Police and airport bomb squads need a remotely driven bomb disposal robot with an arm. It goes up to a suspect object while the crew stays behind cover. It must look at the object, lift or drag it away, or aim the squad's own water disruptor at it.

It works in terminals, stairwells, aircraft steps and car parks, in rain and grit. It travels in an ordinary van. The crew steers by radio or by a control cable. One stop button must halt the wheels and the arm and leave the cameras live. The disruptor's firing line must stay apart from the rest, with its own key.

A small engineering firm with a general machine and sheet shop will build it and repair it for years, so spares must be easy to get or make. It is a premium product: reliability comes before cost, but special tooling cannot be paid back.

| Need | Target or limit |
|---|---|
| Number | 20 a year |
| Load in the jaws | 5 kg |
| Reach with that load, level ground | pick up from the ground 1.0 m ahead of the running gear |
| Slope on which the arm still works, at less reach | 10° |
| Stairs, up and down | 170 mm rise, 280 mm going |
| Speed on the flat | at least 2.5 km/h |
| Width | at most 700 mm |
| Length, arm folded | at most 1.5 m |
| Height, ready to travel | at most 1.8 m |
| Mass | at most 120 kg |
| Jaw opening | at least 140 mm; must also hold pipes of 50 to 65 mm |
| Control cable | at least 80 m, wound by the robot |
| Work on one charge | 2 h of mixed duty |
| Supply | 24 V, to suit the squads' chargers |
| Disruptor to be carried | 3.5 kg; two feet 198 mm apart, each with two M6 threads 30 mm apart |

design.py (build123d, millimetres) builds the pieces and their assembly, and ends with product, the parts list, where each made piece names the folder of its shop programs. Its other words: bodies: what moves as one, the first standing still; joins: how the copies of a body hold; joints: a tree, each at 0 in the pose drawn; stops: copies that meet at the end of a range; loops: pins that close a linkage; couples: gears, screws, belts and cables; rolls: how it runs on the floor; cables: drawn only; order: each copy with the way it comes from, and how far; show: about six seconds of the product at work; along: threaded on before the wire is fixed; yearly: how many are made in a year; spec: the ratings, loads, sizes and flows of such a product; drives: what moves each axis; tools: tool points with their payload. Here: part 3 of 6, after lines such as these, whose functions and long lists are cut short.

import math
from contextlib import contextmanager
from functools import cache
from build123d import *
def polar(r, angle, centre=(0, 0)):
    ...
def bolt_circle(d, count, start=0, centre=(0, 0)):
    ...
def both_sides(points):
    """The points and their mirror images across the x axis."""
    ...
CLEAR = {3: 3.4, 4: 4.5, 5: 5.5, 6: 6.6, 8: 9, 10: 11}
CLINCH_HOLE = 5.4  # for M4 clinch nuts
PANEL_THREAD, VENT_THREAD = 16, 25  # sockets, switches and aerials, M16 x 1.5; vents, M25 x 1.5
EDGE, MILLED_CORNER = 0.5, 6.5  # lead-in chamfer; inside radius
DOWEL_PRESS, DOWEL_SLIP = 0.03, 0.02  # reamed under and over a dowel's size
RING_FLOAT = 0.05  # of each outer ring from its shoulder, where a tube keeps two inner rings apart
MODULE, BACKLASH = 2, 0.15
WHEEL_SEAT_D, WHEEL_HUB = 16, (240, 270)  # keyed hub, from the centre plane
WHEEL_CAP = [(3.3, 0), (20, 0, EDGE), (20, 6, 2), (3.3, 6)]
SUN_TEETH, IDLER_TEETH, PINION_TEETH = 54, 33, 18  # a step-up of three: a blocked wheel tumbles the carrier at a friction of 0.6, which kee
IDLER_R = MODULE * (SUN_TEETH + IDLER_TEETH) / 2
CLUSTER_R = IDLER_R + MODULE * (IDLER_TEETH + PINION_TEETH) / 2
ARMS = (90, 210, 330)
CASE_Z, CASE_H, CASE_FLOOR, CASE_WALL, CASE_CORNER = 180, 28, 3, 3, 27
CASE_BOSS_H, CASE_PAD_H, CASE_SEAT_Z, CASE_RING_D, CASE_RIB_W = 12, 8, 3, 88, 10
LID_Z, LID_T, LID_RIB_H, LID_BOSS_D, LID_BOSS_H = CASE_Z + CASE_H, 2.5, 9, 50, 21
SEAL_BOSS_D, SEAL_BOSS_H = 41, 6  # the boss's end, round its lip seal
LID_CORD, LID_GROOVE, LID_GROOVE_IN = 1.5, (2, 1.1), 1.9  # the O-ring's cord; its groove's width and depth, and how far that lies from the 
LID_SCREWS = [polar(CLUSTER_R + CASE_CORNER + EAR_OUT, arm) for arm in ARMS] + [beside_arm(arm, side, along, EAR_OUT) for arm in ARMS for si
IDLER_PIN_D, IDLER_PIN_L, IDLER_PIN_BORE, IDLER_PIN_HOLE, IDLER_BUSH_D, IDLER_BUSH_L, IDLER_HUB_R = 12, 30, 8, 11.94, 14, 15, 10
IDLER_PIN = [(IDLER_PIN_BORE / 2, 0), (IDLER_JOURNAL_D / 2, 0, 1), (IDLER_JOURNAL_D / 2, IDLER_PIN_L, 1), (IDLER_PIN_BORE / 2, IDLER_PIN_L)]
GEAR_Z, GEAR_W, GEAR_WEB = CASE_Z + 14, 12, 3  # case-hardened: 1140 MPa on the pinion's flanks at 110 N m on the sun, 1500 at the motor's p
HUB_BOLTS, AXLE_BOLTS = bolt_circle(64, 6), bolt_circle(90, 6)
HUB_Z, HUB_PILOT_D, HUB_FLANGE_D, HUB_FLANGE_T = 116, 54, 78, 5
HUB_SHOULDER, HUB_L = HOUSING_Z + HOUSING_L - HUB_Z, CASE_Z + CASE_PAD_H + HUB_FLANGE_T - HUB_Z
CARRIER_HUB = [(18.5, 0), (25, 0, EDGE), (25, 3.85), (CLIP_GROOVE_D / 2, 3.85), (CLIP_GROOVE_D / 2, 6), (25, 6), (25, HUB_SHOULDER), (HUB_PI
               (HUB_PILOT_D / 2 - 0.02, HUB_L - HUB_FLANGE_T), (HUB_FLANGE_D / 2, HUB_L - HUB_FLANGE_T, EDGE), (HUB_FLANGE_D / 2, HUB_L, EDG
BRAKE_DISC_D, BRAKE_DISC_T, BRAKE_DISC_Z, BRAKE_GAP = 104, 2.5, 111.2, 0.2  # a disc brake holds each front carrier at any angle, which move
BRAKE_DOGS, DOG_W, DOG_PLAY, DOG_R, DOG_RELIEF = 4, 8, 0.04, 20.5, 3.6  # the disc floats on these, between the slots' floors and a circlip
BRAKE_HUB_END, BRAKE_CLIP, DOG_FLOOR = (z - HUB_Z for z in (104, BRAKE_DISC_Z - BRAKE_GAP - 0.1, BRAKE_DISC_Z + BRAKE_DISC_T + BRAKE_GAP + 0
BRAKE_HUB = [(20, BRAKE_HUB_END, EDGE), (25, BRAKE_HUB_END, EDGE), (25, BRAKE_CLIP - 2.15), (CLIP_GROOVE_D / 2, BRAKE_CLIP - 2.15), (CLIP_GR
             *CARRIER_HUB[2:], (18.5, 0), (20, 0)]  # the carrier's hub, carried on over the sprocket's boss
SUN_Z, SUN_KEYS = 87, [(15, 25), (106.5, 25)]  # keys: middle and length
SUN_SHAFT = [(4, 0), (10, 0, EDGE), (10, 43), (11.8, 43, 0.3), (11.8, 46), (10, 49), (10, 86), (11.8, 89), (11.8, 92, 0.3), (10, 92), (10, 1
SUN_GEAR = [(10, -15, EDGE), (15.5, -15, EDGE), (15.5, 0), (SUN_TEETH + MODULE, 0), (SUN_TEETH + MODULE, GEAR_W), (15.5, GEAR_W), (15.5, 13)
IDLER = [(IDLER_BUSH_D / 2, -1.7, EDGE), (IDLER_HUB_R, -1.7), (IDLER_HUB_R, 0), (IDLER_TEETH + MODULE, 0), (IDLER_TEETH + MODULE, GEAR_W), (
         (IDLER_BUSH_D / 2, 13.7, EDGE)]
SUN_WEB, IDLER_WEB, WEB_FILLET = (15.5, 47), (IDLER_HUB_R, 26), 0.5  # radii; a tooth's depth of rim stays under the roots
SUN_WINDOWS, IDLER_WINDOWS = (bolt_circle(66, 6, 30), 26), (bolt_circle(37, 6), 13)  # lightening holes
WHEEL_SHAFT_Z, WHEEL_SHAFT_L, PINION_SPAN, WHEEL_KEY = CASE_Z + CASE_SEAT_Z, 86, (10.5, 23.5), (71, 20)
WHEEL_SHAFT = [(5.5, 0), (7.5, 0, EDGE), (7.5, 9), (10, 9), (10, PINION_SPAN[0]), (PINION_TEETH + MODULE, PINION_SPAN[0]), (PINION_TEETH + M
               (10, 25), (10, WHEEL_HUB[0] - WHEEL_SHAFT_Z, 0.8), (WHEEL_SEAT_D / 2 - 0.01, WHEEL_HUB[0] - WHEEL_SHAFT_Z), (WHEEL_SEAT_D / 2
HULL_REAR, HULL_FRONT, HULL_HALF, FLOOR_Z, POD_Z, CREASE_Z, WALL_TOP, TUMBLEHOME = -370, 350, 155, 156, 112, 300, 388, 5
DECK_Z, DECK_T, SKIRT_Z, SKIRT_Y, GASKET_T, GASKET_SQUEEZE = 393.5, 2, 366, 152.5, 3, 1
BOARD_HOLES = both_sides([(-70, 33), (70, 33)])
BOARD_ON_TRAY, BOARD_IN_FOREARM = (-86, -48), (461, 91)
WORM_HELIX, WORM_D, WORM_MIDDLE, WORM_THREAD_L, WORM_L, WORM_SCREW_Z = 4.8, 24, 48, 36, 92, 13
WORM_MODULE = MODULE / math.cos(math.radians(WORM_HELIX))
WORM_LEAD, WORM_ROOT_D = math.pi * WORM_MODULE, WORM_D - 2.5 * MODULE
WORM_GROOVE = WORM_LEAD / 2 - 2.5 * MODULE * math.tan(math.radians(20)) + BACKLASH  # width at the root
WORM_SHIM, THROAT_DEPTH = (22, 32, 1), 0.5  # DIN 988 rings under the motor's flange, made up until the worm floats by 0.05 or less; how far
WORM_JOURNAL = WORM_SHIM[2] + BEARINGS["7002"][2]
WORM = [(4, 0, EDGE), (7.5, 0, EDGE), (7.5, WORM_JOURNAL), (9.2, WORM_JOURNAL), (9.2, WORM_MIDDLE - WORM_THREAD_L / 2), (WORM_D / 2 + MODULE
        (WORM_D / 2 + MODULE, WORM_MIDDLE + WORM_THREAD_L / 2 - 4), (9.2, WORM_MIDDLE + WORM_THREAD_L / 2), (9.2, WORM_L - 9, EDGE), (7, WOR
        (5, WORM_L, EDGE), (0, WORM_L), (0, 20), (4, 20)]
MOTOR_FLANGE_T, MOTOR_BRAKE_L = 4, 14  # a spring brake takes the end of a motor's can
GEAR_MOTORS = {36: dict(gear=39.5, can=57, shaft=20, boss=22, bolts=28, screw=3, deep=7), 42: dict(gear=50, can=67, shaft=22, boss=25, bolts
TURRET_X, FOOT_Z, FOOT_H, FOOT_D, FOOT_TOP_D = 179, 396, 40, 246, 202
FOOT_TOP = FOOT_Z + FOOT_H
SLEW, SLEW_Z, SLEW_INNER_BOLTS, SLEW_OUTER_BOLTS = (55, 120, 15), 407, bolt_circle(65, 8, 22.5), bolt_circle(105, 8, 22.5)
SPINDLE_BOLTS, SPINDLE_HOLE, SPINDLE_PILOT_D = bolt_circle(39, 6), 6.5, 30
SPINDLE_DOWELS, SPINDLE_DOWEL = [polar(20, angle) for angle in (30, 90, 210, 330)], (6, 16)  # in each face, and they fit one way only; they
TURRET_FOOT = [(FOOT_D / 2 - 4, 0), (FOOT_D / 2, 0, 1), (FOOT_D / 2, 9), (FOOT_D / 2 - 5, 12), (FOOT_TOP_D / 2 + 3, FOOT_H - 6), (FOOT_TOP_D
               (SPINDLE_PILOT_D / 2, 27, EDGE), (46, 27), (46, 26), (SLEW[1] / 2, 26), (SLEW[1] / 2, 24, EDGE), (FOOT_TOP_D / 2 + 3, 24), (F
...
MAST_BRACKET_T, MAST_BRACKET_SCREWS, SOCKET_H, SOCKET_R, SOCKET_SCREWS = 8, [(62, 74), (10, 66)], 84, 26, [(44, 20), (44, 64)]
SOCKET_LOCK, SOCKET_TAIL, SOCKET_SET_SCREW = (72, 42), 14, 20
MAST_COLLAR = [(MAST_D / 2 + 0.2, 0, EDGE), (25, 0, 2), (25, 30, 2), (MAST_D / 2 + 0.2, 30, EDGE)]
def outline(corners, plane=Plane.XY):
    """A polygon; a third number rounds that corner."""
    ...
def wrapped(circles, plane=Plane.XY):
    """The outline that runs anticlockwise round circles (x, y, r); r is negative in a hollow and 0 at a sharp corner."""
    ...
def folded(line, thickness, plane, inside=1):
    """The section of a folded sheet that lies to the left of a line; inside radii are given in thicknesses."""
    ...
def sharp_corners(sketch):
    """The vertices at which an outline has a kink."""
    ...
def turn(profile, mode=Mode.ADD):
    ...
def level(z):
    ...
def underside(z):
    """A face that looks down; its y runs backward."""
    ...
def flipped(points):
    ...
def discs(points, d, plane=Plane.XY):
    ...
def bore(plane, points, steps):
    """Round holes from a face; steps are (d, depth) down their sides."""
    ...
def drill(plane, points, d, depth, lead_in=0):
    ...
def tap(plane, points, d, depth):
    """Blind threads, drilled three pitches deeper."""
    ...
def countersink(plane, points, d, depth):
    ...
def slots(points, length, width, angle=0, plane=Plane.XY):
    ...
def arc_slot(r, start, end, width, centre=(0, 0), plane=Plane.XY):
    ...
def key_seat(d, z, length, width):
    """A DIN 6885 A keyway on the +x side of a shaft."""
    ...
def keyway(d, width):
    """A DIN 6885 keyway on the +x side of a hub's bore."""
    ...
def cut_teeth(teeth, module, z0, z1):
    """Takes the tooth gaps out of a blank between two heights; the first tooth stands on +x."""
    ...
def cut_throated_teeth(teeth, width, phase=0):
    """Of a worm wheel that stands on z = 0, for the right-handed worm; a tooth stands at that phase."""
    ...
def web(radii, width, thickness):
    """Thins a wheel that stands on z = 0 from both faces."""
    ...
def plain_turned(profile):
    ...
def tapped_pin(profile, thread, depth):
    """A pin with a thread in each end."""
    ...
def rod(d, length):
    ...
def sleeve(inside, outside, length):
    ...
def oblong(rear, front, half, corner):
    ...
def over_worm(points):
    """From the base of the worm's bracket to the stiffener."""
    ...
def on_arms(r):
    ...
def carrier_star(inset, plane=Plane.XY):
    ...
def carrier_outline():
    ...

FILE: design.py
def make_carrier_case():
    with BuildPart() as case:
        extrude(carrier_outline(), CASE_H)
        extrude(carrier_star(CASE_WALL, level(CASE_BOSS_H)), CASE_H, mode=Mode.SUBTRACT)  # the gears' room
        with BuildSketch(level(CASE_FLOOR)) as bays:  # between six ribs, which run from the hub's ring to the waists and to the wheels
            add(carrier_star(CASE_WALL))
            Circle(CASE_RING_D / 2, mode=Mode.SUBTRACT)
            with PolarLocations(CLUSTER_R / 2, 6, ARMS[0]):
                Rectangle(CLUSTER_R, CASE_RIB_W, mode=Mode.SUBTRACT)
            with Locations(*on_arms(IDLER_R)):
                Circle(IDLER_PIN_D, mode=Mode.SUBTRACT)
            with Locations(*on_arms(CLUSTER_R)):
                Circle(LID_BOSS_D / 2, mode=Mode.SUBTRACT)
            fillet(sharp_corners(bays.sketch_local), MILLED_CORNER)
        extrude(amount=CASE_BOSS_H, mode=Mode.SUBTRACT)
        seat = CASE_BOSS_H - CASE_SEAT_Z
        bore(level(CASE_BOSS_H), on_arms(CLUSTER_R), [(33, 0), (32, EDGE), (32, seat), (26, seat), (26, seat + 0.5)])
        drill(level(CASE_BOSS_H), on_arms(IDLER_R), IDLER_PIN_HOLE, seat, EDGE)
        drill(level(CASE_BOSS_H), [(0, 0)], HUB_FLANGE_D + 1, CASE_BOSS_H - CASE_PAD_H)
        drill(level(CASE_PAD_H), [(0, 0)], HUB_PILOT_D, CASE_PAD_H, EDGE)
        drill(level(CASE_PAD_H), HUB_BOLTS, 5, CASE_PAD_H)
        tap(level(CASE_H), LID_SCREWS, 4, 10)
    return case.part


def make_carrier_lid():
    with BuildPart() as lid:
        extrude(carrier_outline(), LID_T)
        with BuildSketch() as ribs:
            Circle(20)
            with PolarLocations(CLUSTER_R / 2, 3, ARMS[0]):
                Rectangle(CLUSTER_R, 14)
            with Locations(*on_arms(CLUSTER_R)):
                Circle(LID_BOSS_D / 2)
            fillet([v for v in ribs.vertices() if 1 < math.hypot(v.X, v.Y) < CLUSTER_R - 15], MILLED_CORNER)
        extrude(amount=LID_RIB_H)
        extrude(discs(on_arms(CLUSTER_R), LID_BOSS_D), LID_BOSS_H - SEAL_BOSS_H)
        extrude(discs(on_arms(CLUSTER_R), SEAL_BOSS_D), LID_BOSS_H)
        inside = underside(0)
        bore(inside, flipped(on_arms(CLUSTER_R)), [(43, 0), (42, EDGE), (42, 12), (31, 12), (31, LID_BOSS_H)])
        drill(level(LID_BOSS_H), on_arms(CLUSTER_R), 35, 7, EDGE)
        bore(inside, [(0, 0)], [(33, 0), (32, EDGE), (32, 7), (27, 7), (27, 7.5)])
        drill(inside, flipped(on_arms(IDLER_R)), IDLER_PIN_D + 0.02, 5.5, EDGE)
        drill(level(LID_T), LID_SCREWS, CLEAR[4], LID_T)
        with BuildSketch():  # the O-ring's groove
            add(carrier_star(LID_GROOVE_IN - LID_GROOVE[0] / 2))
            add(carrier_star(LID_GROOVE_IN + LID_GROOVE[0] / 2), mode=Mode.SUBTRACT)
        extrude(amount=LID_GROOVE[1], mode=Mode.SUBTRACT)
    return lid.part


def carrier_hub(profile):
    with BuildPart() as hub:
        turn(profile)
        countersink(level(HUB_L), HUB_BOLTS, 5, HUB_FLANGE_T)
    return hub.part


def make_carrier_hub():
    return carrier_hub(CARRIER_HUB)


def dog_slots():
    with BuildSketch(level(DOG_FLOOR)) as sketch:
        with PolarLocations(DOG_R + 2, BRAKE_DOGS):
            SlotOverall(20, DOG_W)
    return sketch.sketch


def make_brake_hub():
    with BuildPart() as hub:
        add(carrier_hub(BRAKE_HUB))
        extrude(dog_slots(), BRAKE_HUB_END - DOG_FLOOR, mode=Mode.SUBTRACT)
    return hub.part


def make_brake_disc():
    r, width = 25.05, DOG_W - DOG_PLAY
    with BuildPart() as disc:
        with BuildSketch():
            Circle(BRAKE_DISC_D / 2)
            Circle(r, mode=Mode.SUBTRACT)
            with PolarLocations(DOG_R + 5, BRAKE_DOGS):
                Rectangle(10, width)
                with Locations(*both_sides([(r - DOG_R - 5, (width + DOG_RELIEF) / 2 + 1)])):  # room for the cutter at each dog's root
                    SlotOverall(DOG_RELIEF + 2, DOG_RELIEF, rotation=90, mode=Mode.SUBTRACT)
        extrude(amount=BRAKE_DISC_T)
    return disc.part


def make_sun_shaft():
    with BuildPart() as shaft:
        turn(SUN_SHAFT)
        for z, length in SUN_KEYS:
            key_seat(20, z, length, 6)
    return shaft.part


def make_sun_gear():
    with BuildPart() as gear:
        turn(SUN_GEAR)
        web(SUN_WEB, GEAR_W, GEAR_WEB)
        drill(level(GEAR_W), *SUN_WINDOWS, GEAR_W)
        keyway(20, 6)
        cut_teeth(SUN_TEETH, MODULE, 0, GEAR_W)
    return gear.part


def make_idler_pin():
    return plain_turned(IDLER_PIN)

def make_idler():
    with BuildPart() as gear:
        turn(IDLER)
        web(IDLER_WEB, GEAR_W, GEAR_WEB)
        drill(level(GEAR_W), *IDLER_WINDOWS, GEAR_W)
        cut_teeth(IDLER_TEETH, MODULE, 0, GEAR_W)
    return gear.part


def make_wheel_shaft():
    with BuildPart() as shaft:
        turn(WHEEL_SHAFT)
        tap(level(WHEEL_SHAFT_L), [(0, 0)], 6, 12)
        key_seat(WHEEL_SEAT_D, *WHEEL_KEY, 5)
        cut_teeth(PINION_TEETH, MODULE, *PINION_SPAN)
    return shaft.part


def sunk_cap(profile, d):
    with BuildPart() as cap:
        turn(profile)
        countersink(level(profile[-1][1]), [(0, 0)], d, profile[-1][1])
    return cap.part


def make_wheel_cap():
    return sunk_cap(WHEEL_CAP, 6)


# ---------------------------------------------------------------- turret

def make_slew_seat():
    with BuildPart() as seat:
        turn(SLEW_SEAT)
        drill(level(SLEW_Z - DECK_Z), SLEW_INNER_BOLTS, CLEAR[5], SLEW_Z - DECK_Z)
    return seat.part


def make_turret_foot():
    with BuildPart() as foot:
        turn(TURRET_FOOT)
        tap(underside(SLEW_Z + SLEW[2] - FOOT_Z), SLEW_OUTER_BOLTS, 5, 8.5)
        drill(level(FOOT_H), SPINDLE_BOLTS, 5, 13)
        drill(underside(SPINDLE_Z + SPINDLE_L - FOOT_Z), flipped(SPINDLE_DOWELS), SPINDLE_DOWEL[0] + DOWEL_SLIP, SPINDLE_DOWEL[1] / 2 + 0.5, EDGE)
        r, start, end, width, skin = FOOT_POCKET
        for side in (-1, 1):
            extrude(arc_slot(r, side * start, side * end, width, plane=level(FOOT_H - skin)), -10, mode=Mode.SUBTRACT)
    return foot.part


def lead_holes(leads):
    """In a rubber plug: each lead is laid in by a slit, which its seat squeezes shut."""
    for d, at, way in leads:
        drill(level(PLUG_T), [at], d - 0.6, PLUG_T)
        extrude(slots([polar(30, way, at)], 60, SLIT, way), PLUG_T, mode=Mode.SUBTRACT)


def make_harness_plug():
    with BuildPart() as plug:
        extrude(discs([(0, 0)], SPINDLE_PILOT_D + PLUG_SQUEEZE), PLUG_T)
        lead_holes([(d, at, math.degrees(math.atan2(at[1], at[0]))) for d, at in HARNESS.values()])
    return plug.part


def make_spindle():
    with BuildPart() as spindle:
        turn(SPINDLE)
        drill(level(SPINDLE_L), SPINDLE_BOLTS, SPINDLE_HOLE, SPINDLE_L)
        for face, dowels in ((level(SPINDLE_L), SPINDLE_DOWELS), (underside(0), flipped(SPINDLE_DOWELS))):
            drill(face, dowels, SPINDLE_DOWEL[0] - DOWEL_PRESS, SPINDLE_DOWEL[1] / 2)
    return spindle.part


def worm_wheel_d(teeth):
    return WORM_MODULE * teeth + 2 * (MODULE + THROAT_DEPTH)


def make_turret_wheel():
    top, (*radii, thickness) = level(TURRET_WHEEL_W), TURRET_WHEEL_WEB
    with BuildPart() as wheel:
        extrude(discs([(0, 0)], worm_wheel_d(TURRET_TEETH)), TURRET_WHEEL_W)
        web(radii, TURRET_WHEEL_W, thickness)
        drill(top, [(0, 0)], SPINDLE_PILOT_D, TURRET_WHEEL_W, EDGE)
        drill(top, *TURRET_WINDOWS, TURRET_WHEEL_W)
        drill(top, SPINDLE_BOLTS, CLEAR[5], TURRET_WHEEL_W)
        drill(top, SPINDLE_DOWELS, WHEEL_DOWEL_HOLE, TURRET_WHEEL_W, EDGE)
        drill(top, [HOME_FLAG], 6 - DOWEL_PRESS, TURRET_WHEEL_W)
        cut_throated_teeth(TURRET_TEETH, TURRET_WHEEL_W)
    return wheel.part


def make_worm():
    depth = 2.25 * MODULE + 0.5
    wide = WORM_GROOVE / 2 + depth * math.tan(math.radians(20))
    with BuildPart() as groove:
        section = outline([(WORM_ROOT_D / 2, -WORM_GROOVE / 2), (WORM_ROOT_D / 2 + depth, -wide), (WORM_ROOT_D / 2 + depth, wide), (WORM_ROOT_D / 2, WORM_GROOVE / 2)], Plane.XZ)
        sweep(section, Edge.make_helix(WORM_LEAD, WORM_LEAD, WORM_D / 2), is_frenet=True)
    with BuildPart() as worm:
        turn(WORM)
        for k in range(-4, 4):
            with Locations((0, 0, WORM_MIDDLE + k * WORM_LEAD)):
                add(groove.part, mode=Mode.SUBTRACT)
        drill(Plane.XZ.offset(-9.2).reverse(), [(0, -WORM_SCREW_Z)], 4, 7)
    return worm.part


def worm_seats(plane):
    """The seats of the worm's two bearings, from the face at its motor end."""
    bore(plane, [(0, 0)], [(33, 0), (32, EDGE), (32, WORM_JOURNAL), (26, WORM_JOURNAL), (26, WORM_L), (20, WORM_L), (20, WORM_L + 1)])


def make_worm_bracket():
    base, floor = Plane.XZ.offset(-WORM_BASE), WORM_BASE + WORM_BASE_T
    with BuildPart() as bracket:
        extrude(outline(WORM_FLANGE), WORM_L + 4)
        extrude(outline([(floor, WORM_JOURNAL), (50, WORM_JOURNAL), (50, WORM_L - 8), (floor, WORM_L - 8)], Plane.YZ), 40, both=True, mode=Mode.SUBTRACT)
        worm_seats(underside(0))
        drill(underside(0), flipped(WORM_FLANGE_SCREWS), 4, 10)
        drill(base, WORM_BRACKET_SCREWS, CLEAR[6], WORM_BASE_T)
        drill(base, WORM_BRACKET_DOWELS, 6 + DOWEL_SLIP, WORM_BASE_T, EDGE)
    return bracket.part


def make_bracket_shim():
    (outer, _), (inner, _) = WORM_FLANGE[:2]
    with BuildPart() as shim:
        extrude(outline([(*corner, 2) for corner in over_worm([(outer, 0), (inner, 0), (inner, WORM_L + 4), (outer, WORM_L + 4)])]), BRACKET_SHIM_T, dir=(0, 0, 1))
        drill(level(BRACKET_SHIM_T), over_worm(WORM_BRACKET_SCREWS + WORM_BRACKET_DOWELS), CLEAR[6], BRACKET_SHIM_T)
    return shim.part


def make_worm_flange():
    size, top = GEAR_MOTORS[42], level(MOTOR_FLANGE_T)
    with BuildPart() as flange:
        extrude(outline([(*corner, 2) for corner in WORM_FLANGE]), MOTOR_FLANGE_T)
        drill(top, [(0, 0)], size["boss"] + 0.1, MOTOR_FLANGE_T)
        countersink(top, bolt_circle(size["bolts"], 4, 45), size["screw"], MOTOR_FLANGE_T)
        drill(top, WORM_FLANGE_SCREWS, CLEAR[4], MOTOR_FLANGE_T)
    return flange.part


def make_grease_pan():
    """Under the wheel and round the worm's bracket; the motor lies in a notch, and the leads pass a lip in the middle."""
    rear, front, inner, outer, floor = PAN_SUMP
    with BuildPart() as pan:
        for more, mode in ((PAN_WALL, Mode.ADD), (0, Mode.SUBTRACT)):
            extrude(discs([(0, 0)], PAN_D + 2 * more, level(STIFFENER_Z)), PAN_FLOOR - more - STIFFENER_Z, mode=mode)
            corners = [(rear - more, inner - more), (front + more, inner - more), (front + more, outer + more), (rear - more, outer + more)]
            extrude(outline([(*corner, 2 + more) for corner in corners], level(STIFFENER_Z)), floor - more - STIFFENER_Z, mode=mode)
            if more:
                extrude(discs(PAN_SCREWS, 16, level(STIFFENER_Z)), -3)
        extrude(discs([(0, 0)], PAN_HOLE + 2 * PAN_WALL, level(PAN_FLOOR)), 3)
        drill(level(PAN_FLOOR + 3), [(0, 0)], PAN_HOLE, 3 + PAN_WALL)
        extrude(slots([(TURRET_WORM_Y, STIFFENER_Z)], 42.6 + 2 * (STIFFENER_Z - TURRET_WORM_Z), 42.6, 90, Plane.YZ.offset(rear + 1)), -4, mode=Mode.SUBTRACT)
        drill(level(STIFFENER_Z), PAN_SCREWS, CLEAR[4], 3)
        drill(Plane.XZ.offset(PAN_D / 2 + PAN_WALL), [(HOME_FLAG[0], STIFFENER_Z - 5)], 5, 8)  # for the home switch's lead
    return pan.part


def make_shoulder_cheek():
    x, z = SHOULDER
    with BuildPart() as cheek:
        extrude(wrapped([(CHEEK_BASE[0] - x, FOOT_TOP - z, 0), (CHEEK_BASE[1] - x, FOOT_TOP - z, 0), (0, 0, SHOULDER_HUB_D / 2)]), CHEEK_T)
        drill(level(CHEEK_T), [(0, 0)], CHEEK_BORE, CHEEK_T, EDGE)
    return cheek.part


def from_horn_pin(x, z):
    return x - HORN_PIN[0], z - HORN_PIN[1]


def make_horn_plate():
    with BuildPart() as plate:
        extrude(wrapped([(*from_horn_pin(HORN_BASE[0], FOOT_TOP), 0), (*from_horn_pin(HORN_BASE[1], FOOT_TOP), 0), (0, 0, HORN_R)]), HORN_T)
        drill(level(HORN_T), [(0, 0)], CLEVIS_PIN_D, HORN_T)
        drill(level(HORN_T), [from_horn_pin(*STAY_FOOT)], 6, HORN_T)
    return plate.part


def make_horn_web():
    with BuildPart() as web:
        Box(HORN_WEB_L, 2 * HORN_Z, HORN_T / 2, align=(Align.MIN, Align.CENTER, Align.MIN))
    return web.part


def make_stay():
    length = math.dist(HORN_PIN, STAY_FOOT)
    with BuildPart() as stay:
        extrude(wrapped([(0, 0, 14), (length, 0, 13)]), STAY_T)
        extrude(slots([(length / 2, 0)], length - 46, 6), STAY_T, mode=Mode.SUBTRACT)
        drill(level(STAY_T), [(0, 0)], CLEVIS_PIN_D + 0.3, STAY_T)
        drill(level(STAY_T), [(length, 0)], CLEAR[6], STAY_T)
    return stay.part


def make_shoulder_pin():
    return tapped_pin(SHOULDER_PIN, 8, 16)


def make_shoulder_spacer():
    return plain_turned(SHOULDER_SPACER)


def make_shoulder_tube():
    return plain_turned(SHOULDER_TUBE)


def make_shoulder_cap():
    with BuildPart() as cap:
        add(sunk_cap(SHOULDER_CAP, 8))
        turn([(20, 0), (45, 0), (45, CAP_HOLLOW), (20, CAP_HOLLOW)], Mode.SUBTRACT)
    return cap.part


# ---------------------------------------------------------------- upper arm

def make_beam():
    with BuildPart() as beam:
        with BuildSketch(Plane.YZ):
            RectangleRounded(BEAM_H, BEAM_W, BEAM_CORNER)
            RectangleRounded(BEAM_H - 2 * BEAM_WALL, BEAM_W - 2 * BEAM_WALL, BEAM_CORNER - BEAM_WALL, mode=Mode.SUBTRACT)
        extrude(amount=UPPER_L)
        drill(level(BEAM_W / 2), [(0, 0)], SHOULDER_HUB_D, BEAM_W)
        drill(level(BEAM_W / 2), [(UPPER_L, 0)], BARREL_D, BEAM_W)
        drill(Plane.XZ.offset(BEAM_H / 2), [(BEAM_CABLE_HOLE[0], 0)], BEAM_CABLE_HOLE[1], BEAM_WALL)
        drill(underside(-BEAM_W / 2), flipped([LIFT_LEAD_AT]), BEAM_CABLE_HOLE[1], BEAM_WALL)
        drill(Plane.ZX.offset(BEAM_H / 2), [(0, BEAM_DRAIN[0])], BEAM_DRAIN[1], BEAM_WALL)
    return beam.part


def make_shoulder_hub():
    with BuildPart() as hub:
        turn(SHOULDER_HUB)
        drill(level(CHEEK_Z), *SHOULDER_HUB_HOLES, 2 * CHEEK_Z)
    return hub.part


def make_barrel():
    inner, outer, web = BARREL_POCKET
    with BuildPart() as barrel:
        turn(BARREL)
        for side in (-1, 1):
            turn([(inner, side * web), (outer, side * web), (outer, side * BARREL_HALF), (inner, side * BARREL_HALF)], Mode.SUBTRACT)
        for angle in BARREL_CABLE_WAYS:
            drill(Plane((*polar(BARREL_D / 2, angle), 0), (0, 0, 1), (*polar(1, angle), 0)), [(z, 0) for z in BARREL_LANES.values()], BARREL_CABLE_HOLE, 8, 1.2)
    return barrel.part


def make_lift_lug():
    """Welded to the beam and up the barrel."""
    base = BEAM_H / 2 - LIFT_PIN[1]
    with BuildPart() as lug:
        extrude(wrapped([(-38, base, 0), (36, base, 0), (36, base + 20, 0), (0, 0, 15)]), HORN_T)
        extrude(discs([(UPPER_L - LIFT_PIN[0], -LIFT_PIN[1])], BARREL_D), HORN_T, mode=Mode.SUBTRACT)
        drill(level(HORN_T), [(0, 0)], CLEVIS_PIN_D, HORN_T)
    return lug.part


def make_anchor_lug():
    with BuildPart() as lug:
        extrude(wrapped([(-28, -87, 8), (80, -87, 8), (80, -33, 8), (0, 0, 19)]), LUG_T)
        extrude(outline([(-10, -78, 8), (70, -78, 8), (70, -42, 8), (0, -42, 8)]), LUG_T, mode=Mode.SUBTRACT)
        drill(level(LUG_T), [(0, 0)], STUD_D, LUG_T)
    return lug.part


def make_anchor_stud():
    return tapped_pin(ANCHOR_STUD, 8, 14)


def make_lever_stud():
    return tapped_pin(LEVER_STUD, 8, 14)


def make_pin_washer():
    return sunk_cap(PIN_WASHER, 8)


# ---------------------------------------------------------------- forearm

def forearm_side(bosses, board):
    with BuildPart() as side:
        extrude(outline([(FORE_ROOT, FORE_LOW, 30), (FORE_CHIN, FORE_LOW), (FORE_TIP, FORE_HIGH - 3), (FORE_TIP, FORE_HIGH), (FORE_STEP, FORE_HIGH), (FORE_STEP, FORE_ROOT_HIGH, 4),
                         (FORE_ROOT, FORE_ROOT_HIGH, 4)]), FORE_T)
        drill(level(FORE_T), bosses, CLEAR[8], FORE_T)
        drill(level(FORE_T), NOSE_SCREWS, CLEAR[5], FORE_T)
        if board:
            drill(level(FORE_T), [(BOARD_IN_FOREARM[0] + x, BOARD_IN_FOREARM[1] + y) for x, y in BOARD_HOLES], 3.4, FORE_T)
            drill(level(FORE_T), [WRIST_LEAD_AT], BEAM_CABLE_HOLE[1], FORE_T)
    return side.part


def make_forearm_right():
    return forearm_side(ROOT_BOSSES[:1], False)


def make_forearm_left():
    return forearm_side(ROOT_BOSSES, True)


def forearm_strip(length):
    with BuildPart() as strip:
        Box(length, 2 * (FORE_HALF - FORE_T), FORE_T, align=(Align.MIN, Align.CENTER, Align.MIN))
    return strip.part


def make_forearm_top():
    return forearm_strip(FORE_TOP_END - FORE_STEP)


def make_forearm_bottom():
    middle = level(FORE_T).shift_origin((BOARD_IN_FOREARM[0] - FORE_BOTTOM_START, 0, FORE_T))
    with BuildPart() as bottom:
        add(forearm_strip(FORE_CHIN - FORE_BOTTOM_START))
        with BuildSketch(middle):  # the board comes out this way
            RectangleRounded(*BOARD_WINDOW, 2)
        extrude(amount=-FORE_T, mode=Mode.SUBTRACT)
        drill(middle, BOARD_COVER_SCREWS, CLINCH_HOLE, FORE_T)
        drill(level(FORE_T), [(FORE_DRAIN[0] - FORE_BOTTOM_START, 0)], FORE_DRAIN[1], FORE_T)
    return bottom.part


def make_board_cover():
    length, width, thickness = BOARD_COVER
    with BuildPart() as cover:
        extrude(oblong(-length / 2, length / 2, width / 2, 6), thickness)
        drill(level(thickness), BOARD_COVER_SCREWS, CLEAR[4], thickness)
    return cover.part


def make_cover_gasket():
    length, width, _ = BOARD_COVER
    with BuildPart() as gasket:
        extrude(oblong(-length / 2, length / 2, width / 2, 6), GASKET_T)
        extrude(oblong(-BOARD_WINDOW[0] / 2, BOARD_WINDOW[0] / 2, BOARD_WINDOW[1] / 2, 2), GASKET_T, mode=Mode.SUBTRACT)
        drill(level(GASKET_T), BOARD_COVER_SCREWS, COVER_RING_D, GASKET_T)
    return gasket.part


def bulkhead(name):
    """x runs up the forearm's section, y to the near side."""
    inside = FORE_T - PLUG_SQUEEZE / 4
    with BuildPart() as plug:
        extrude(oblong(FORE_LOW + inside, FORE_HIGH - inside, FORE_HALF - inside, EDGE), PLUG_T)
        lead_holes([(d, at, math.copysign(90, at[1])) for d, at in BULKHEADS[name][1].values()])
    return plug.part


def make_rear_bulkhead():
    return bulkhead("Rear bulkhead")


def make_front_bulkhead():
    return bulkhead("Front bulkhead")


def make_root_cover():
    with BuildPart() as cover:
        extrude(folded([(FORE_STEP, FORE_HIGH - FORE_T), (FORE_STEP, FORE_ROOT_HIGH), (FORE_ROOT, FORE_ROOT_HIGH), (FORE_ROOT, 118)], FORE_T, Plane.XY), FORE_HALF - FORE_T, both=True)
        drill(Plane.ZX.offset(FORE_ROOT_HIGH), [(z, x) for x, z in HOOD_SCREWS], CLINCH_HOLE, FORE_T)
        drill(Plane.YZ.offset(FORE_ROOT + FORE_T), [(ELBOW_SOCKET_Y, z) for z in BARREL_LANES.values()], PANEL_THREAD + 0.3, FORE_T)
    return cover.part


def make_root_boss():
    return tapped_pin(rod(ROOT_BOSS_D, 2 * (FORE_HALF - FORE_T)), 8, 20)


def make_elbow_cheek():
    centres, top = [(0, 0), ROOT_BOSSES[0]], level(ELBOW_CHEEK_T)
    with BuildPart() as cheek:
        extrude(wrapped([(*p, ELBOW_CHEEK_R) for p in centres]), ELBOW_CHEEK_T)
        fillet(cheek.edges().group_by(Axis.Z)[-1], 5)
        with BuildSketch():  # hollow behind, with two ribs between the two bosses
            add(wrapped([(*p, ELBOW_CHEEK_R - 6) for p in centres]))
            add(wrapped([(*p, 21) for p in centres]), mode=Mode.SUBTRACT)
            add(wrapped([(*[share * v for v in centres[1]], 14) for share in (0.36, 0.64)]))
        extrude(amount=ELBOW_CHEEK_T - ELBOW_CHEEK_SKIN, mode=Mode.SUBTRACT)
        drill(top, centres, 28.4, WASHER_T - 1)
        drill(underside(0), [(0, 0)], 25, ELBOW_CHEEK_T, EDGE)
        drill(top, centres[1:], CLEAR[8], ELBOW_CHEEK_T)
    return cheek.part


def make_elbow_lever():
    crank, top = polar(CRANK, CRANK_ANGLE), level(LEVER_T)
    with BuildPart() as lever:
        extrude(wrapped([(*crank, 20), (-72, -44, -14), (0, 0, 34), (*ROOT_BOSSES[1], 18), (*ROOT_BOSSES[2], 18), (134, 178, -9), (148, 210, 20), (-2, 122, 30), (-134, -36, 16)]), LEVER_T)
        for window in ([(26, 34), (92, 78), (92, 148), (50, 120)], [(-84, -6), (-34, 6), (4, 52), (0, 92)], [(-10, 112), (28, 116), (88, 166), (56, 166), (-10, 132)]):
            extrude(outline([(*corner, 6) for corner in window]), LEVER_T, mode=Mode.SUBTRACT)
        drill(top, [(0, 0)], 25, LEVER_T)
        drill(top, [crank], STUD_D, LEVER_T)
        drill(top, ROOT_BOSSES, CLEAR[8], LEVER_T)
        drill(top, [(148, 210)], 14.5, LEVER_T)  # lifting eye
        drill(top, [(-134, -36)], CLEAR[6], LEVER_T)
    return lever.part


def make_elbow_pin():
    return tapped_pin(ELBOW_PIN, 8, 16)


def make_elbow_spacer():
    return plain_turned(ELBOW_SPACER)


def make_elbow_tube():
    return plain_turned(ELBOW_TUBE)


def nose_plate(motor):
    top = level(NOSE_T)
    with BuildPart() as plate:
        extrude(outline([(612, FORE_LOW + FORE_T + 1, 4), (700, FORE_LOW + FORE_T + 1), (712, 40), (836, 40, 60), (906, 70, 10), (909, 112, 4), (890, FORE_HIGH - FORE_T - 1, 4), (612, FORE_HIGH - FORE_T - 1, 4)]), NOSE_T)
        extrude(outline([(645, 62, 10), (690, 62, 10), (700, 108, 10), (645, 118, 10)]), NOSE_T, mode=Mode.SUBTRACT)
        drill(top, [WRIST_AXIS], NOSE_BORE, NOSE_T)
        drill(top, NOSE_SCREWS, 5, NOSE_T)
        drill(top, [(891, 81)], 8.5, NOSE_T)  # lashing hole
        if motor:
            countersink(top, PITCH_MOTOR_BOLTS, 5, NOSE_T)
            drill(top, NOSE_BLANKS, 5, NOSE_T)
    return plate.part


def make_nose_right():
    return nose_plate(True)


def make_nose_left():
    return nose_plate(False)


def make_motor_spacer():
    return plain_turned(MOTOR_SPACER)


def make_pitch_pinion():
    with BuildPart() as pinion:
        turn(PITCH_PINION)
        keyway(12, 4)
        cut_teeth(PITCH_PINION_TEETH, MODULE, 2, 11)
    return pinion.part


def make_pitch_axle():
    return tapped_pin(PITCH_AXLE, 6, 14)


def make_pitch_spacer():
    return plain_turned(PITCH_SPACER)


def make_pitch_tube():
    return plain_turned(PITCH_TUBE)


def make_camera_hood():
    (x, y), (length, height, width) = CAMERA_AT, CAMERA_BOX
    with BuildPart() as hood:
        extrude(outline(HOOD), HOOD_HALF, both=True)
        fillet(hood.edges().group_by(Axis.Z)[0] + hood.edges().group_by(Axis.Z)[-1], 2.5)
        with Locations((6, FORE_ROOT_HIGH + 2, 0)):
            Box(44, 4, 74)  # foot
        with Locations((x, y, 0)):
            Box(80, height + 0.8, width + 0.8, align=(Align.MIN, Align.CENTER, Align.CENTER), mode=Mode.SUBTRACT)
        extrude(outline([(-38, FORE_ROOT_HIGH + 4), (28, FORE_ROOT_HIGH + 4), (46, 203), (4, 203), (4, y), (-17, y), (-17, 218), (-36, 207)]), width / 2, both=True, mode=Mode.SUBTRACT)  # hollow
        drill(Plane.ZX.offset(FORE_ROOT_HIGH + 4), [(z, sx) for sx, z in HOOD_SCREWS], CLEAR[4], 4)
        drill(underside(-HOOD_HALF), [(x + 14, -y), (x + 42, -y)], CLEAR[4], 5)
        extrude(slots([(CAMERA_LEAD_AT[0] + 20, CAMERA_LEAD_AT[1])], 40 + CAMERA_SLOT, CAMERA_SLOT, 0, level(HOOD_HALF)), -5, mode=Mode.SUBTRACT)  # open to the mouth, so the camera slides in with its lead
        eye_plane = Plane(CAMERA_PLUG_AT, z_dir=(*polar(1, CAMERA_PLUG_RISE), 0))  # the eye that holds the lead's plug
        extrude(discs([(0, 0)], CAMERA_PLUG[0] + 5, eye_plane), 4, both=True)
        drill(eye_plane.offset(4), [(0, 0)], CAMERA_PLUG[0] + 0.3, 8)
    return hood.part


# ---------------------------------------------------------------- tool mount

def make_saddle():
    """x runs to the near side, y upward."""
    seat = FORE_HALF + 0.5
    with BuildPart() as saddle:
        extrude(outline([(-SADDLE_HALF, SADDLE_LEG, 3), (-seat, SADDLE_LEG), (-seat, FORE_HIGH), (seat, FORE_HIGH), (seat, SADDLE_LEG), (SADDLE_HALF, SADDLE_LEG, 3), (SADDLE_HALF, SADDLE_TOP - 18, 14),
                         (135, SADDLE_TOP - 18, 6), (135, SADDLE_TOP, 3), (-SADDLE_HALF, SADDLE_TOP, 10)]), SADDLE_T)
        extrude(discs([(side * (seat - 2.5), FORE_HIGH - 2.5) for side in (-1, 1)], 9), SADDLE_T, mode=Mode.SUBTRACT)  # corner reliefs
        extrude(slots([(0, 174)], 64, 36), SADDLE_T, mode=Mode.SUBTRACT)
        drill(level(SADDLE_T), RAIL_PLACES, CLEAR[6], SADDLE_T)
        tap(Plane.XZ.offset(-SADDLE_LEG), [(side * TIE_Z, SADDLE_T / 2) for side in (-1, 1)], 6, 20)
        drill(Plane.ZX.offset(SADDLE_TOP), [(SADDLE_T / 2, x) for x in TOOL_BOLTS], CLEAR[6], 18)
        drill(Plane.YZ.offset(SADDLE_HALF), [(SADDLE_LOCK_Y, SADDLE_T / 2)], 6, SADDLE_HALF - seat)  # for the clamping lever
    return saddle.part


def make_tool_strap():
    with BuildPart() as strap:
        extrude(slots([(0, 0)], 2 * SADDLE_HALF + 6, SADDLE_T + 4), STRAP_T)
        drill(level(STRAP_T), [(-TIE_Z, 0), (TIE_Z, 0)], CLEAR[6], STRAP_T)
    return strap.part


def make_tool_rail():
    with BuildPart() as rail:
        Box(RAIL_SIZE, RAIL_SIZE, RAIL_L, align=(Align.CENTER, Align.CENTER, Align.MIN))
        for end in (level(RAIL_L), underside(0)):
            tap(end, [(0, 0)], 6, 13)
    return rail.part


# ---------------------------------------------------------------- wrist

def across_roll(x):
    """A face square to the roll axis that looks toward the fingers; its x points to the pitch axis."""
    return Plane((x, -ROLL_OFFSET, 0), (0, 1, 0), (1, 0, 0))

def make_wrist_body():
    length = WRIST_BOTTOM - WRIST_TOP
    with BuildPart() as body:
        extrude(wrapped([(WRIST_TOP, WRIST_BACK, 0), (WRIST_BOTTOM, WRIST_BACK, 0), (WRIST_BOTTOM - 24, -11, 24), (0, 0, WRIST_HUB_R), (WRIST_TOP - 10, -42, -10)]), WRIST_HALF, both=True)
        for face, bolts in ((level(WRIST_HALF), PITCH_BOLTS), (underside(-WRIST_HALF), flipped(PITCH_BOLTS))):
            drill(face, [(0, 0)], 32, WRIST_HALF - PITCH_LAND + RING_FLOAT, EDGE)
            tap(face, bolts, 5, 10)
        drill(level(WRIST_HALF), [(0, 0)], 26, 2 * WRIST_HALF)
        drill(level(WRIST_HALF), [(62, -3)], 25, 2 * WRIST_HALF)
        drill(across_roll(WRIST_BOTTOM), [(0, 0)], 38, length)  # for the gripper's motor and the slip ring
        drill(across_roll(WRIST_BOTTOM), [(ROLL_CENTRES, 0)], 37, 112)  # for the roll motor
        drill(across_roll(WRIST_BOTTOM), [(ROLL_CHANNEL[0], 0)], ROLL_CHANNEL[1], length)
        tap(across_roll(WRIST_BOTTOM), ROLL_PLATE_SCREWS, 4, 9)
        tap(across_roll(WRIST_TOP).reverse(), WRIST_CAP_SCREWS, 3, 8)
        drill(Plane.XZ.offset(-WRIST_BACK), [(WRIST_PLUG_X, 0)], PANEL_THREAD, 8)  # the plug's thread
    return body.part


def make_wrist_cap():
    with BuildPart() as cap:
        extrude(outline([(x, y, 3) for x, y in ((-24, -WRIST_HALF), (38, -WRIST_HALF), (38, WRIST_HALF), (-24, WRIST_HALF))]), WRIST_CAP_T)
        drill(level(WRIST_CAP_T), WRIST_CAP_SCREWS + RING_POSTS, CLEAR[3], WRIST_CAP_T)
    return cap.part


def make_ring_plate():
    with BuildPart() as plate:
        extrude(wrapped([(*RING_POSTS[0], 4), (0, 0, 9.5), (*RING_POSTS[1], 4), (0, 0, 9.5)]), RING_PLATE_T)
        drill(level(RING_PLATE_T), [(0, 0)], 12.7, RING_PLATE_T)
        drill(level(RING_PLATE_T), RING_POSTS, CLEAR[3], RING_PLATE_T)
    return plate.part


def pitch_disc(profile, bolts):
    with BuildPart() as disc:
        turn(profile)
        countersink(level(PITCH_GEAR_W), bolts, 5, PITCH_GEAR_W)
    return disc.part


def make_pitch_gear():
    with BuildPart() as gear:
        add(pitch_disc(PITCH_GEAR, flipped(PITCH_BOLTS)))
        cut_teeth(PITCH_TEETH, MODULE, 0, PITCH_GEAR_W)
    return gear.part


def make_pitch_guard():
    inner, outer, depth = GUARD_HOLLOW
    with BuildPart() as guard:
        add(pitch_disc(PITCH_GUARD, PITCH_BOLTS))
        turn([(inner, 0), (outer, 0), (outer, depth), (inner, depth)], Mode.SUBTRACT)
    return guard.part


def roll_outline():
    return wrapped([(-29, -36, 7), (29, -36, 7), (ROLL_CENTRES, 0, 23), (29, 36, 7), (-29, 36, 7), (0, 0, 43)])


def make_roll_plate():
    size, top = GEAR_MOTORS[36], level(ROLL_PLATE_T)
    with BuildPart() as plate:
        extrude(roll_outline(), ROLL_PLATE_T)
        drill(top, [(0, 0)], 38.5, ROLL_PLATE_T)
        drill(top, [(ROLL_CENTRES, 0)], size["boss"] + DOWEL_SLIP, ROLL_PLATE_T)
        drill(top, ROLL_DOWELS, ROLL_DOWEL[0] + DOWEL_SLIP, ROLL_PLATE_T, EDGE)
        countersink(top, bolt_circle(size["bolts"], 4, 45, (ROLL_CENTRES, 0)), size["screw"], ROLL_PLATE_T)
        countersink(top, ROLL_PLATE_SCREWS, 4, ROLL_PLATE_T)
        drill(top, ROLL_SCREWS, CLEAR[4], ROLL_PLATE_T)
    return plate.part


def make_roll_housing():
    with BuildPart() as housing:
        extrude(roll_outline(), ROLL_HOUSING_H)
        with BuildSketch():  # the gears' room
            Circle(40)
            with Locations((ROLL_CENTRES, 0)):
                Circle(12.5)
        extrude(amount=ROLL_STACK - ROLL_X, mode=Mode.SUBTRACT)
        drill(underside(0), [(ROLL_CENTRES, 0)], 25, 23)
        drill(underside(ROLL_STACK - ROLL_X), [(0, 0)], 65, 7, EDGE)
        bore(level(ROLL_HOUSING_H), [(0, 0)], [(66, 0), (65, EDGE), (65, 7), (61, 7), (61, 20)])
        tap(underside(0), ROLL_SCREWS, 4, 10)
        drill(underside(0), ROLL_DOWELS, ROLL_DOWEL[0] - DOWEL_PRESS, ROLL_DOWEL[1] - 4)
    return housing.part


def make_roll_sleeve():
    size, length = GEAR_MOTORS[36], GRIPPER_X - SLEEVE_X
    with BuildPart() as sleeve_:
        turn(ROLL_SLEEVE)
        countersink(level(length), bolt_circle(size["bolts"], 4, 45), size["screw"], MOTOR_FLANGE_T)
        countersink(underside(length - 6), SLEEVE_SCREWS, 4, 6)
        key_seat(50, *SLEEVE_KEY, 4)
    return sleeve_.part


def make_roll_gear():
    with BuildPart() as gear:
        turn(ROLL_GEAR)
        keyway(50, 4)
        cut_teeth(ROLL_TEETH, ROLL_MODULE, 0, 8)
    return gear.part


def make_roll_pinion():
    with BuildPart() as pinion:
        turn(ROLL_PINION)
        drill(Plane.YZ.offset(8.5), [(0, 11.5)], 4, 7)
        cut_teeth(ROLL_PINION_TEETH, ROLL_MODULE, 0, 8)
    return pinion.part


# ---------------------------------------------------------------- gripper

def gripper_outline(circles, plane):
    return wrapped([(x, -y, r) for x, y, r in circles] + circles[::-1], plane)


def sector_seats(plane):
    bore(plane, both_sides([SECTOR_AT]), [(25, 0), (24, EDGE), (24, 6), (19, 6), (19, GRIPPER_HALF - GRIPPER_ROOM)])


def make_gripper_housing():
    face = Plane((GRIPPER_X, 0, 0), (0, 1, 0), (-1, 0, 0))
    with BuildPart() as housing:
        extrude(gripper_outline([(GRIPPER_X + 10, 34, 10), (*SECTOR_AT, 20), (*GUIDE_AT, 12)], level(-GRIPPER_HALF)), GRIPPER_HALF + GRIPPER_ROOM)
        extrude(gripper_outline([(GRIPPER_X + 16.5, 29, 6.5), (*SECTOR_AT, 16), (GRIPPER_X + WORM_L - 14.5, 29, 6.5)], Plane.XY), GRIPPER_ROOM, both=True, mode=Mode.SUBTRACT)
        worm_seats(face)
        sector_seats(level(-GRIPPER_ROOM))
        drill(face, SLEEVE_SCREWS, 4, 12)
        tap(level(GRIPPER_ROOM), COVER_SCREWS, 3, 6)
        drill(level(GRIPPER_ROOM), both_sides([GUIDE_AT]), CLEAR[5], 3)
        tap(underside(-GRIPPER_HALF), both_sides([GUIDE_AT]), 5, 10)
    return housing.part


def make_gripper_cover():
    thickness = GRIPPER_HALF - GRIPPER_ROOM
    with BuildPart() as cover:
        extrude(gripper_outline([(GRIPPER_X + 10, 34, 10), (*SECTOR_AT, 20), (*GUIDE_AT, 12), (244, 4, 9)], Plane.XY), thickness)
        sector_seats(underside(0))
        countersink(level(thickness), COVER_SCREWS, 3, thickness)
        drill(level(thickness), both_sides([GUIDE_AT]), 5, thickness)
    return cover.part


def sector(side):
    """A worm sector for the finger at that side of the worm; x points to the fingers. One has a tooth on the line to the worm, the other a gap."""
    d, edges = worm_wheel_d(SECTOR_TEETH), sorted(-side * (90 + angle) for angle in SECTOR_SPAN)
    with BuildPart() as piece:
        extrude(wrapped([(0, 0, 14), *[(*polar(0.64 * d, edge), 0) for edge in edges]]), SECTOR_W)
        extrude(discs([(0, 0)], d), SECTOR_W, mode=Mode.INTERSECT)
        drill(level(SECTOR_W), [(0, 0)], 16, SECTOR_W, EDGE)
        keyway(16, 5)
        cut_throated_teeth(SECTOR_TEETH, SECTOR_W, 0 if side > 0 else 180 / SECTOR_TEETH)
    return piece.part


def make_front_sector():
    return sector(1)


def make_rear_sector():
    return sector(-1)


def make_sector_shaft():
    with BuildPart() as shaft:
        add(tapped_pin(SECTOR_SHAFT, 5, 11))
        key_seat(16, 0, 12, 5)
        with BuildSketch(level(LINK_Z), underside(-LINK_Z)):
            Circle(8)
            Rectangle(SHAFT_SQUARE, SHAFT_SQUARE, mode=Mode.SUBTRACT)
        extrude(amount=LINK_T, mode=Mode.SUBTRACT)
    return shaft.part


def make_drive_link():
    with BuildPart() as link:
        extrude(wrapped([(0, 0, 12), (LINK_L, 0, 8)]), LINK_T)
        with BuildSketch():
            Rectangle(SHAFT_SQUARE - SQUARE_PRESS, SHAFT_SQUARE - SQUARE_PRESS)
            with Locations((38, 0), (64, 0), (88, 0)):
                SlotOverall(18, 8)
        extrude(amount=LINK_T, mode=Mode.SUBTRACT)
        drill(level(LINK_T), [(LINK_L, 0)], 6, LINK_T)
    return link.part


def make_guide_link():
    with BuildPart() as link:
        extrude(wrapped([(0, 0, 7), (LINK_L, 0, 7)]), LINK_T)
        drill(level(LINK_T), [(0, 0), (LINK_L, 0)], 6, LINK_T)
    return link.part


def make_jaw():
    with BuildPart() as jaw:
        extrude(wrapped([(0, 0, 8), (*JAW_PIN, 7), (52, JAW_FACE - 7, -7), (JAW_L, JAW_FACE, 0), (JAW_L - 3, JAW_FACE + 5, 3), (44, -10, 6)]), GRIPPER_HALF, both=True)
        rear, front = ((x, JAW_FACE + VEE_DEPTH) for x in JAW_VEE)
        extrude(outline([polar(18, 180 + VEE_FLANK, rear), polar(18, -VEE_FLANK, front), (*front, MILLED_CORNER), (*rear, MILLED_CORNER)]), GRIPPER_HALF, both=True, mode=Mode.SUBTRACT)
        drill(level(GRIPPER_HALF), [(24, -9)], 11, 2 * GRIPPER_HALF)
        tap(level(GRIPPER_HALF), [(0, 0), JAW_PIN], 5, 10)
        tap(underside(-GRIPPER_HALF), flipped([(0, 0), JAW_PIN]), 5, 10)
    return jaw.part


def make_jaw_pad():
    with BuildPart() as pad:
        with BuildSketch():
            RectangleRounded(PAD_L, 2 * GRIPPER_HALF - 2, 2)
        extrude(amount=PAD_T)
    return pad.part


# ---------------------------------------------------------------- reel and mast

def reel_plate(side):
    """A side plate with a foot folded inward against the hull; side is 1 on the near side."""
    hull, (low, high, edge), t = HULL_REAR - REEL_AXIS[0], REEL_FOOT, REEL_PLATE_T
    outside = level(REEL_HALF + t) if side > 0 else level(-REEL_HALF)
    with BuildPart() as plate:
        extrude(outline([(min(x, hull - (REEL_BEND + 1) * t - 1), *rest) for x, *rest in REEL_PLATE], outside), -t)
        line = [(hull - 30, REEL_HALF + t), (hull, REEL_HALF + t), (hull, edge)]
        extrude(folded(line[::-1] if side > 0 else flipped(line), t, Plane.XZ.offset(-high), REEL_BEND), high - low)
        drill(Plane.YZ.offset(hull), [(y, side * z) for y, z in REEL_BOLTS], 5, t)
        drill(outside, [WIND_AT], WIND_CAP_HOLE, t)
        drill(outside, [(WIND_AT[0] + x, WIND_AT[1] + y) for x, y in STUB_SCREWS], 3, t)
        if side > 0:
            drill(outside, TIE_RODS, CLEAR[5], t)
            drill(outside, [(0, 0)], 26, t)
            drill(outside, STUB_SCREWS, 3, t)
            drill(outside, MAST_BRACKET_SCREWS, CLEAR[8], t)
            drill(outside, [REEL_BLANK], 5, t)
        else:
            drill(outside, [(0, 0)], 18, t)
            for window in ([(34, -86), (78, -52), (78, 6), (34, 6)], [(-84, 42), (-8, 42), (-8, 78), (-52, 78)], [(-90, -44), (-24, -44), (-24, -94), (-42, -86)]):
                extrude(outline([(*corner, 10) for corner in window], outside), -t, mode=Mode.SUBTRACT)
            countersink(outside, REEL_MOTOR_BOLTS, 5, t)  # under the belt
            countersink(underside(-REEL_HALF - t), flipped(TIE_RODS), 5, t)  # under the guide leg
            drill(outside, LEG_PINS, 5, t)
            drill(outside, [polar(y, BELT_WAY + 90, polar(x, BELT_WAY)) for x, y in BELT_GUARD_SCREWS], 3, t)
    return plate.part


def make_reel_right():
    return reel_plate(1)


def make_reel_left():
    return reel_plate(-1)


def make_reel_flange():
    with BuildPart() as flange:
        extrude(discs([(0, 0)], REEL_FLANGE_D), REEL_FLANGE_T)
        drill(level(REEL_FLANGE_T), [(0, 0)], 50.3, REEL_FLANGE_T)
        drill(level(REEL_FLANGE_T), FLANGE_SCREWS, CLEAR[4], REEL_FLANGE_T)
        extrude(arc_slot(*TETHER_SLOT), REEL_FLANGE_T, mode=Mode.SUBTRACT)  # the tether's inner end slants out through it
    return flange.part


def make_reel_core():
    return sleeve(CORE_D - 2 * CORE_WALL, CORE_D, 2 * DRUM_HALF)


def make_idle_hub():
    with BuildPart() as hub:
        turn(IDLE_HUB)
        drill(Plane.XY, FLANGE_SCREWS, 4, DRUM_HUB_T)
        drill(Plane.ZX.offset(25), [(ROTOR_LEAD_HOLE[0], 0)], ROTOR_LEAD_HOLE[1], 8)
    return hub.part


def make_drive_hub():
    with BuildPart() as hub:
        turn(DRIVE_HUB)
        drill(Plane.XY, DRUM_SCREWS, 4, DRUM_HUB_T)
        keyway(12, 4)
        drill(Plane.YZ.offset(16), [(0, DRIVE_HUB_SCREW)], 5, 9)
    return hub.part


def make_stub_axle():
    with BuildPart() as axle:
        turn(STUB_AXLE)
        drill(level(4), STUB_SCREWS, CLEAR[3], 4)
    return axle.part


def make_tie_rod():
    return tapped_pin(rod(TIE_ROD_D, 2 * REEL_HALF), 5, 13)


def make_wind_cap():
    with BuildPart() as cap:
        turn(WIND_CAP)
        drill(level(WIND_CAP_T), STUB_SCREWS, CLEAR[3], WIND_CAP_T)
    return cap.part


def make_belt_guard():
    """x runs from the drum's axis to the level wind's, z from the far plate."""
    small, large = (r + 3.5 for r in PULLEY_R)
    with BuildPart() as guard:
        extrude(wrapped([(0, 0, small + BELT_GUARD_WALL), (BELT_SPAN, 0, large + BELT_GUARD_WALL)]), BELT_GUARD_H)
        extrude(wrapped([(*at, 6) for at in BELT_GUARD_SCREWS]), BELT_GUARD_LUG_T)
        extrude(wrapped([(0, 0, small), (BELT_SPAN, 0, large)]), BELT_GUARD_H - BELT_GUARD_WALL, mode=Mode.SUBTRACT)
        top = level(BELT_GUARD_H)
        drill(top, [(0, 0)], 2 * small - 1, BELT_GUARD_WALL)
        drill(top, [(BELT_SPAN, 0)], 2 * large - 1, BELT_GUARD_WALL)
        drill(level(BELT_GUARD_LUG_T), BELT_GUARD_SCREWS, CLEAR[3], BELT_GUARD_LUG_T)
        split(bisect_by=Plane.YZ.offset(BELT_SPAN), keep=Keep.BOTTOM)
    return guard.part


def make_rod_collar():
    return plain_turned(ROD_COLLAR)


def fork_room():
    """Between the fairlead's cheeks, seen from below."""
    middle, half = FAIRLEAD_W / 2, FORK_W / 2
    throat = FORK_NOSE + math.sqrt(FORK_FLARE ** 2 - (FORK_FLARE + half - middle) ** 2)
    with BuildSketch(Plane.XZ.offset(-FORK_ROOF)) as room:
        with Locations((0, middle)):
            Rectangle(80, FORK_W)
        with Locations((throat - 15, middle)):
            Rectangle(30, FAIRLEAD_W + 2)
        with Locations(*[(throat, middle + side * (half + FORK_FLARE)) for side in (-1, 1)]):
            Circle(FORK_FLARE, mode=Mode.SUBTRACT)
    return room.sketch


def make_fairlead():
    """It carries the level wind's nut, and forks round the sheave."""
    with BuildPart() as block:
        extrude(wrapped([(0, 0, 17), (FORK_NOSE + 10, -26, 10), (*SHEAVE_AT, 14)]), FAIRLEAD_W)
        extrude(fork_room(), 50, mode=Mode.SUBTRACT)
        drill(level(FAIRLEAD_W), [(0, 0)], WIND_NUT_D - FAIRLEAD_PRESS, FAIRLEAD_W, EDGE)
        drill(level(FAIRLEAD_W), [SHEAVE_AT], TIE_ROD_D + 0.3, FAIRLEAD_W)
    return block.part


def make_guide_leg():
    with BuildPart() as leg:
        extrude(outline([(-16, -58, 5), (-16, -210, 3), (-44, -206, 3), (-44, -220, 3), (20, -228, 3), (20, -214, 3), (4, -212, 3), (4, -102), (26, -80), (26, -58)]), LEG_T)
        extrude(arc_slot(LEG_SLOT_R, -90, LEG_SWING - 90, 18, LEG_PIVOT), LEG_T)  # the quadrant
        drill(level(LEG_T), [LEG_PIVOT], LEG_HOLE, LEG_T)
        extrude(arc_slot(LEG_SLOT_R, -90, LEG_SWING - 90, LEG_HOLE, LEG_PIVOT), LEG_T, mode=Mode.SUBTRACT)
    return leg.part


def make_guide_prong():
    return plain_turned(rod(PRONG_D, PRONG_L))


def make_guide_wire():
    """Its hook parks the tether's end when that is wound in; the running tether leaves from the sheave."""
    with BuildPart() as wire:
        with BuildLine() as path:
            stem = Line((0, 0), (GUIDE_WIRE_L, 0))
            hook = JernArc(stem @ 1, stem % 1, GUIDE_WIRE_R, 180)
            Line(hook @ 1, hook @ 1 + (hook % 1) * GUIDE_WIRE_TAIL)
        sweep(discs([(0, 0)], GUIDE_WIRE_D, Plane.YZ), path.wire())
    return wire.part


def on_mast(x, y):
    """From the raked mast's foot into the reel's plane."""
    return polar(y, 90 - MAST_RAKE, polar(x, -MAST_RAKE, MAST_FOOT))


def make_mast_bracket():
    top = level(MAST_BRACKET_T)
    with BuildPart() as bracket:
        extrude(outline([(-6, 54, 4), (78, 52, 4), (80, 165, 4), (-44, 166, 4), (-48, 84, 4), (-22, 82, 6)]), MAST_BRACKET_T)
        drill(top, MAST_BRACKET_SCREWS, CLEAR[8], MAST_BRACKET_T)
        drill(top, [MAST_BRACKET_EYE], CLEAR[5], MAST_BRACKET_T)
        drill(top, [on_mast(*p) for p in SOCKET_SCREWS] + [on_mast(*SOCKET_LOCK)], 6, MAST_BRACKET_T)
    return bracket.part


def make_mast_socket():
    """A split clamp: z runs up the mast, x forward; the flat back lies on the bracket at +y."""
    back = SOCKET_R
    with BuildPart() as socket:
        extrude(outline([(-SOCKET_R, -SOCKET_R, SOCKET_R - 0.5), (54, -SOCKET_R, 4), (54, back - SOCKET_TAIL, 6.5), (86, back - SOCKET_TAIL, 3), (86, back), (-SOCKET_R, back, SOCKET_R - 0.5)]), SOCKET_H)
        drill(level(SOCKET_H), [(0, 0)], MAST_D, SOCKET_H, EDGE)
        with Locations((38, 0, SOCKET_H / 2)):
            Box(40, 2, SOCKET_H, mode=Mode.SUBTRACT)  # the slit
        drill(Plane.XZ.offset(SOCKET_R), SOCKET_SCREWS + [SOCKET_LOCK], CLEAR[6], 2 * SOCKET_R)
        drill(Plane.YZ.offset(-SOCKET_R).reverse(), [(0, -SOCKET_SET_SCREW)], 6, 7)
    return socket.part


def make_mast():
    with BuildPart() as mast:
        add(sleeve(MAST_D - 2 * MAST_WALL, MAST_D, MAST_L))
        drill(Plane.YZ.offset(-MAST_D / 2).reverse(), [(0, -MAST_DROP - SOCKET_SET_SCREW)], CLEAR[6], 2 * MAST_WALL)  # a set screw in the socket keeps it from sliding and turning
    return mast.part


def make_mast_collar():
    with BuildPart() as collar:
        turn(MAST_COLLAR)
        drill(Plane.YZ.offset(25), [(0, 15)], 5, 6)
    return collar.part


# ---------------------------------------------------------------- places, bodies and the order of assembly

PLACES, BODIES, JOINS, JOINTS, COUPLES, LOOPS, DRIVES, WHEELS, ORDER = {}, {"hull": []}, [], [], [], [], [], [], []
BENCHES = [ORDER]
SCREW_KINDS = {"Cap": "ISO4762", "Button": "ISO7380", "Sunk": "ISO10642", "Set": "ISO4026"}
WORLD, OVER = Location(), Rot(180, 0, 0)


def side_view(at, angle=0):
    """A frame in the middle plane whose z points to the near side."""
    return Pos(at[0], 0, at[1]) * Rot(90, 0, 0) * Rot(0, 0, angle)


def outward(x, z, side):
    """A frame whose z points out of the hull on that side (1 is the left), with y upward."""
    return Plane((x, 0, z), (-side, 0, 0), (0, side, 0)).location


def lift(z, angle=0):
    return Pos(0, 0, z) * Rot(0, 0, angle)


def point(frame, *at):
    return [round(v, 4) for v in (frame * Pos(*at or (0, 0, 0))).position]


def heading(frame, way=(0, 0, 1)):
    return [round(v, 6) for v in (frame * Pos(*way)).position - frame.position]


def bearing_of(a, b):
    return math.degrees(math.atan2(b[1] - a[1], b[0] - a[0]))


def in_mesh(angle, teeth, way, mate_teeth):
    """How the mate of a gear stands, when it lies that way from it."""
    return way + 180 + 180 / mate_teeth + (way - angle) * teeth / mate_teeth


def place(name, body, at):
    PLACES.setdefault(name, []).append(at)
    BODIES.setdefault(body, []).append(f"{name}-{len(PLACES[name])}")
    return BODIES[body][-1]


def step(copies, frame, *moves, **words):
    """The moves lead from their place outward, in the frame's axes; a number is a move along its z."""
    path = [heading(frame, move if isinstance(move, tuple) else (0, 0, move)) for move in moves]
    way = {"path": path} if len(path) > 1 else {"from": [round(v / math.hypot(*path[0]), 6) for v in path[0]], "travel": round(math.hypot(*path[0]), 1)} if path else {}
    BENCHES[-1].append({"put": copies, **way, **words})
    return copies


def fit(name, body, frame, *moves, **words):
    return step([place(name, body, frame)], frame, *moves, **words)[0]
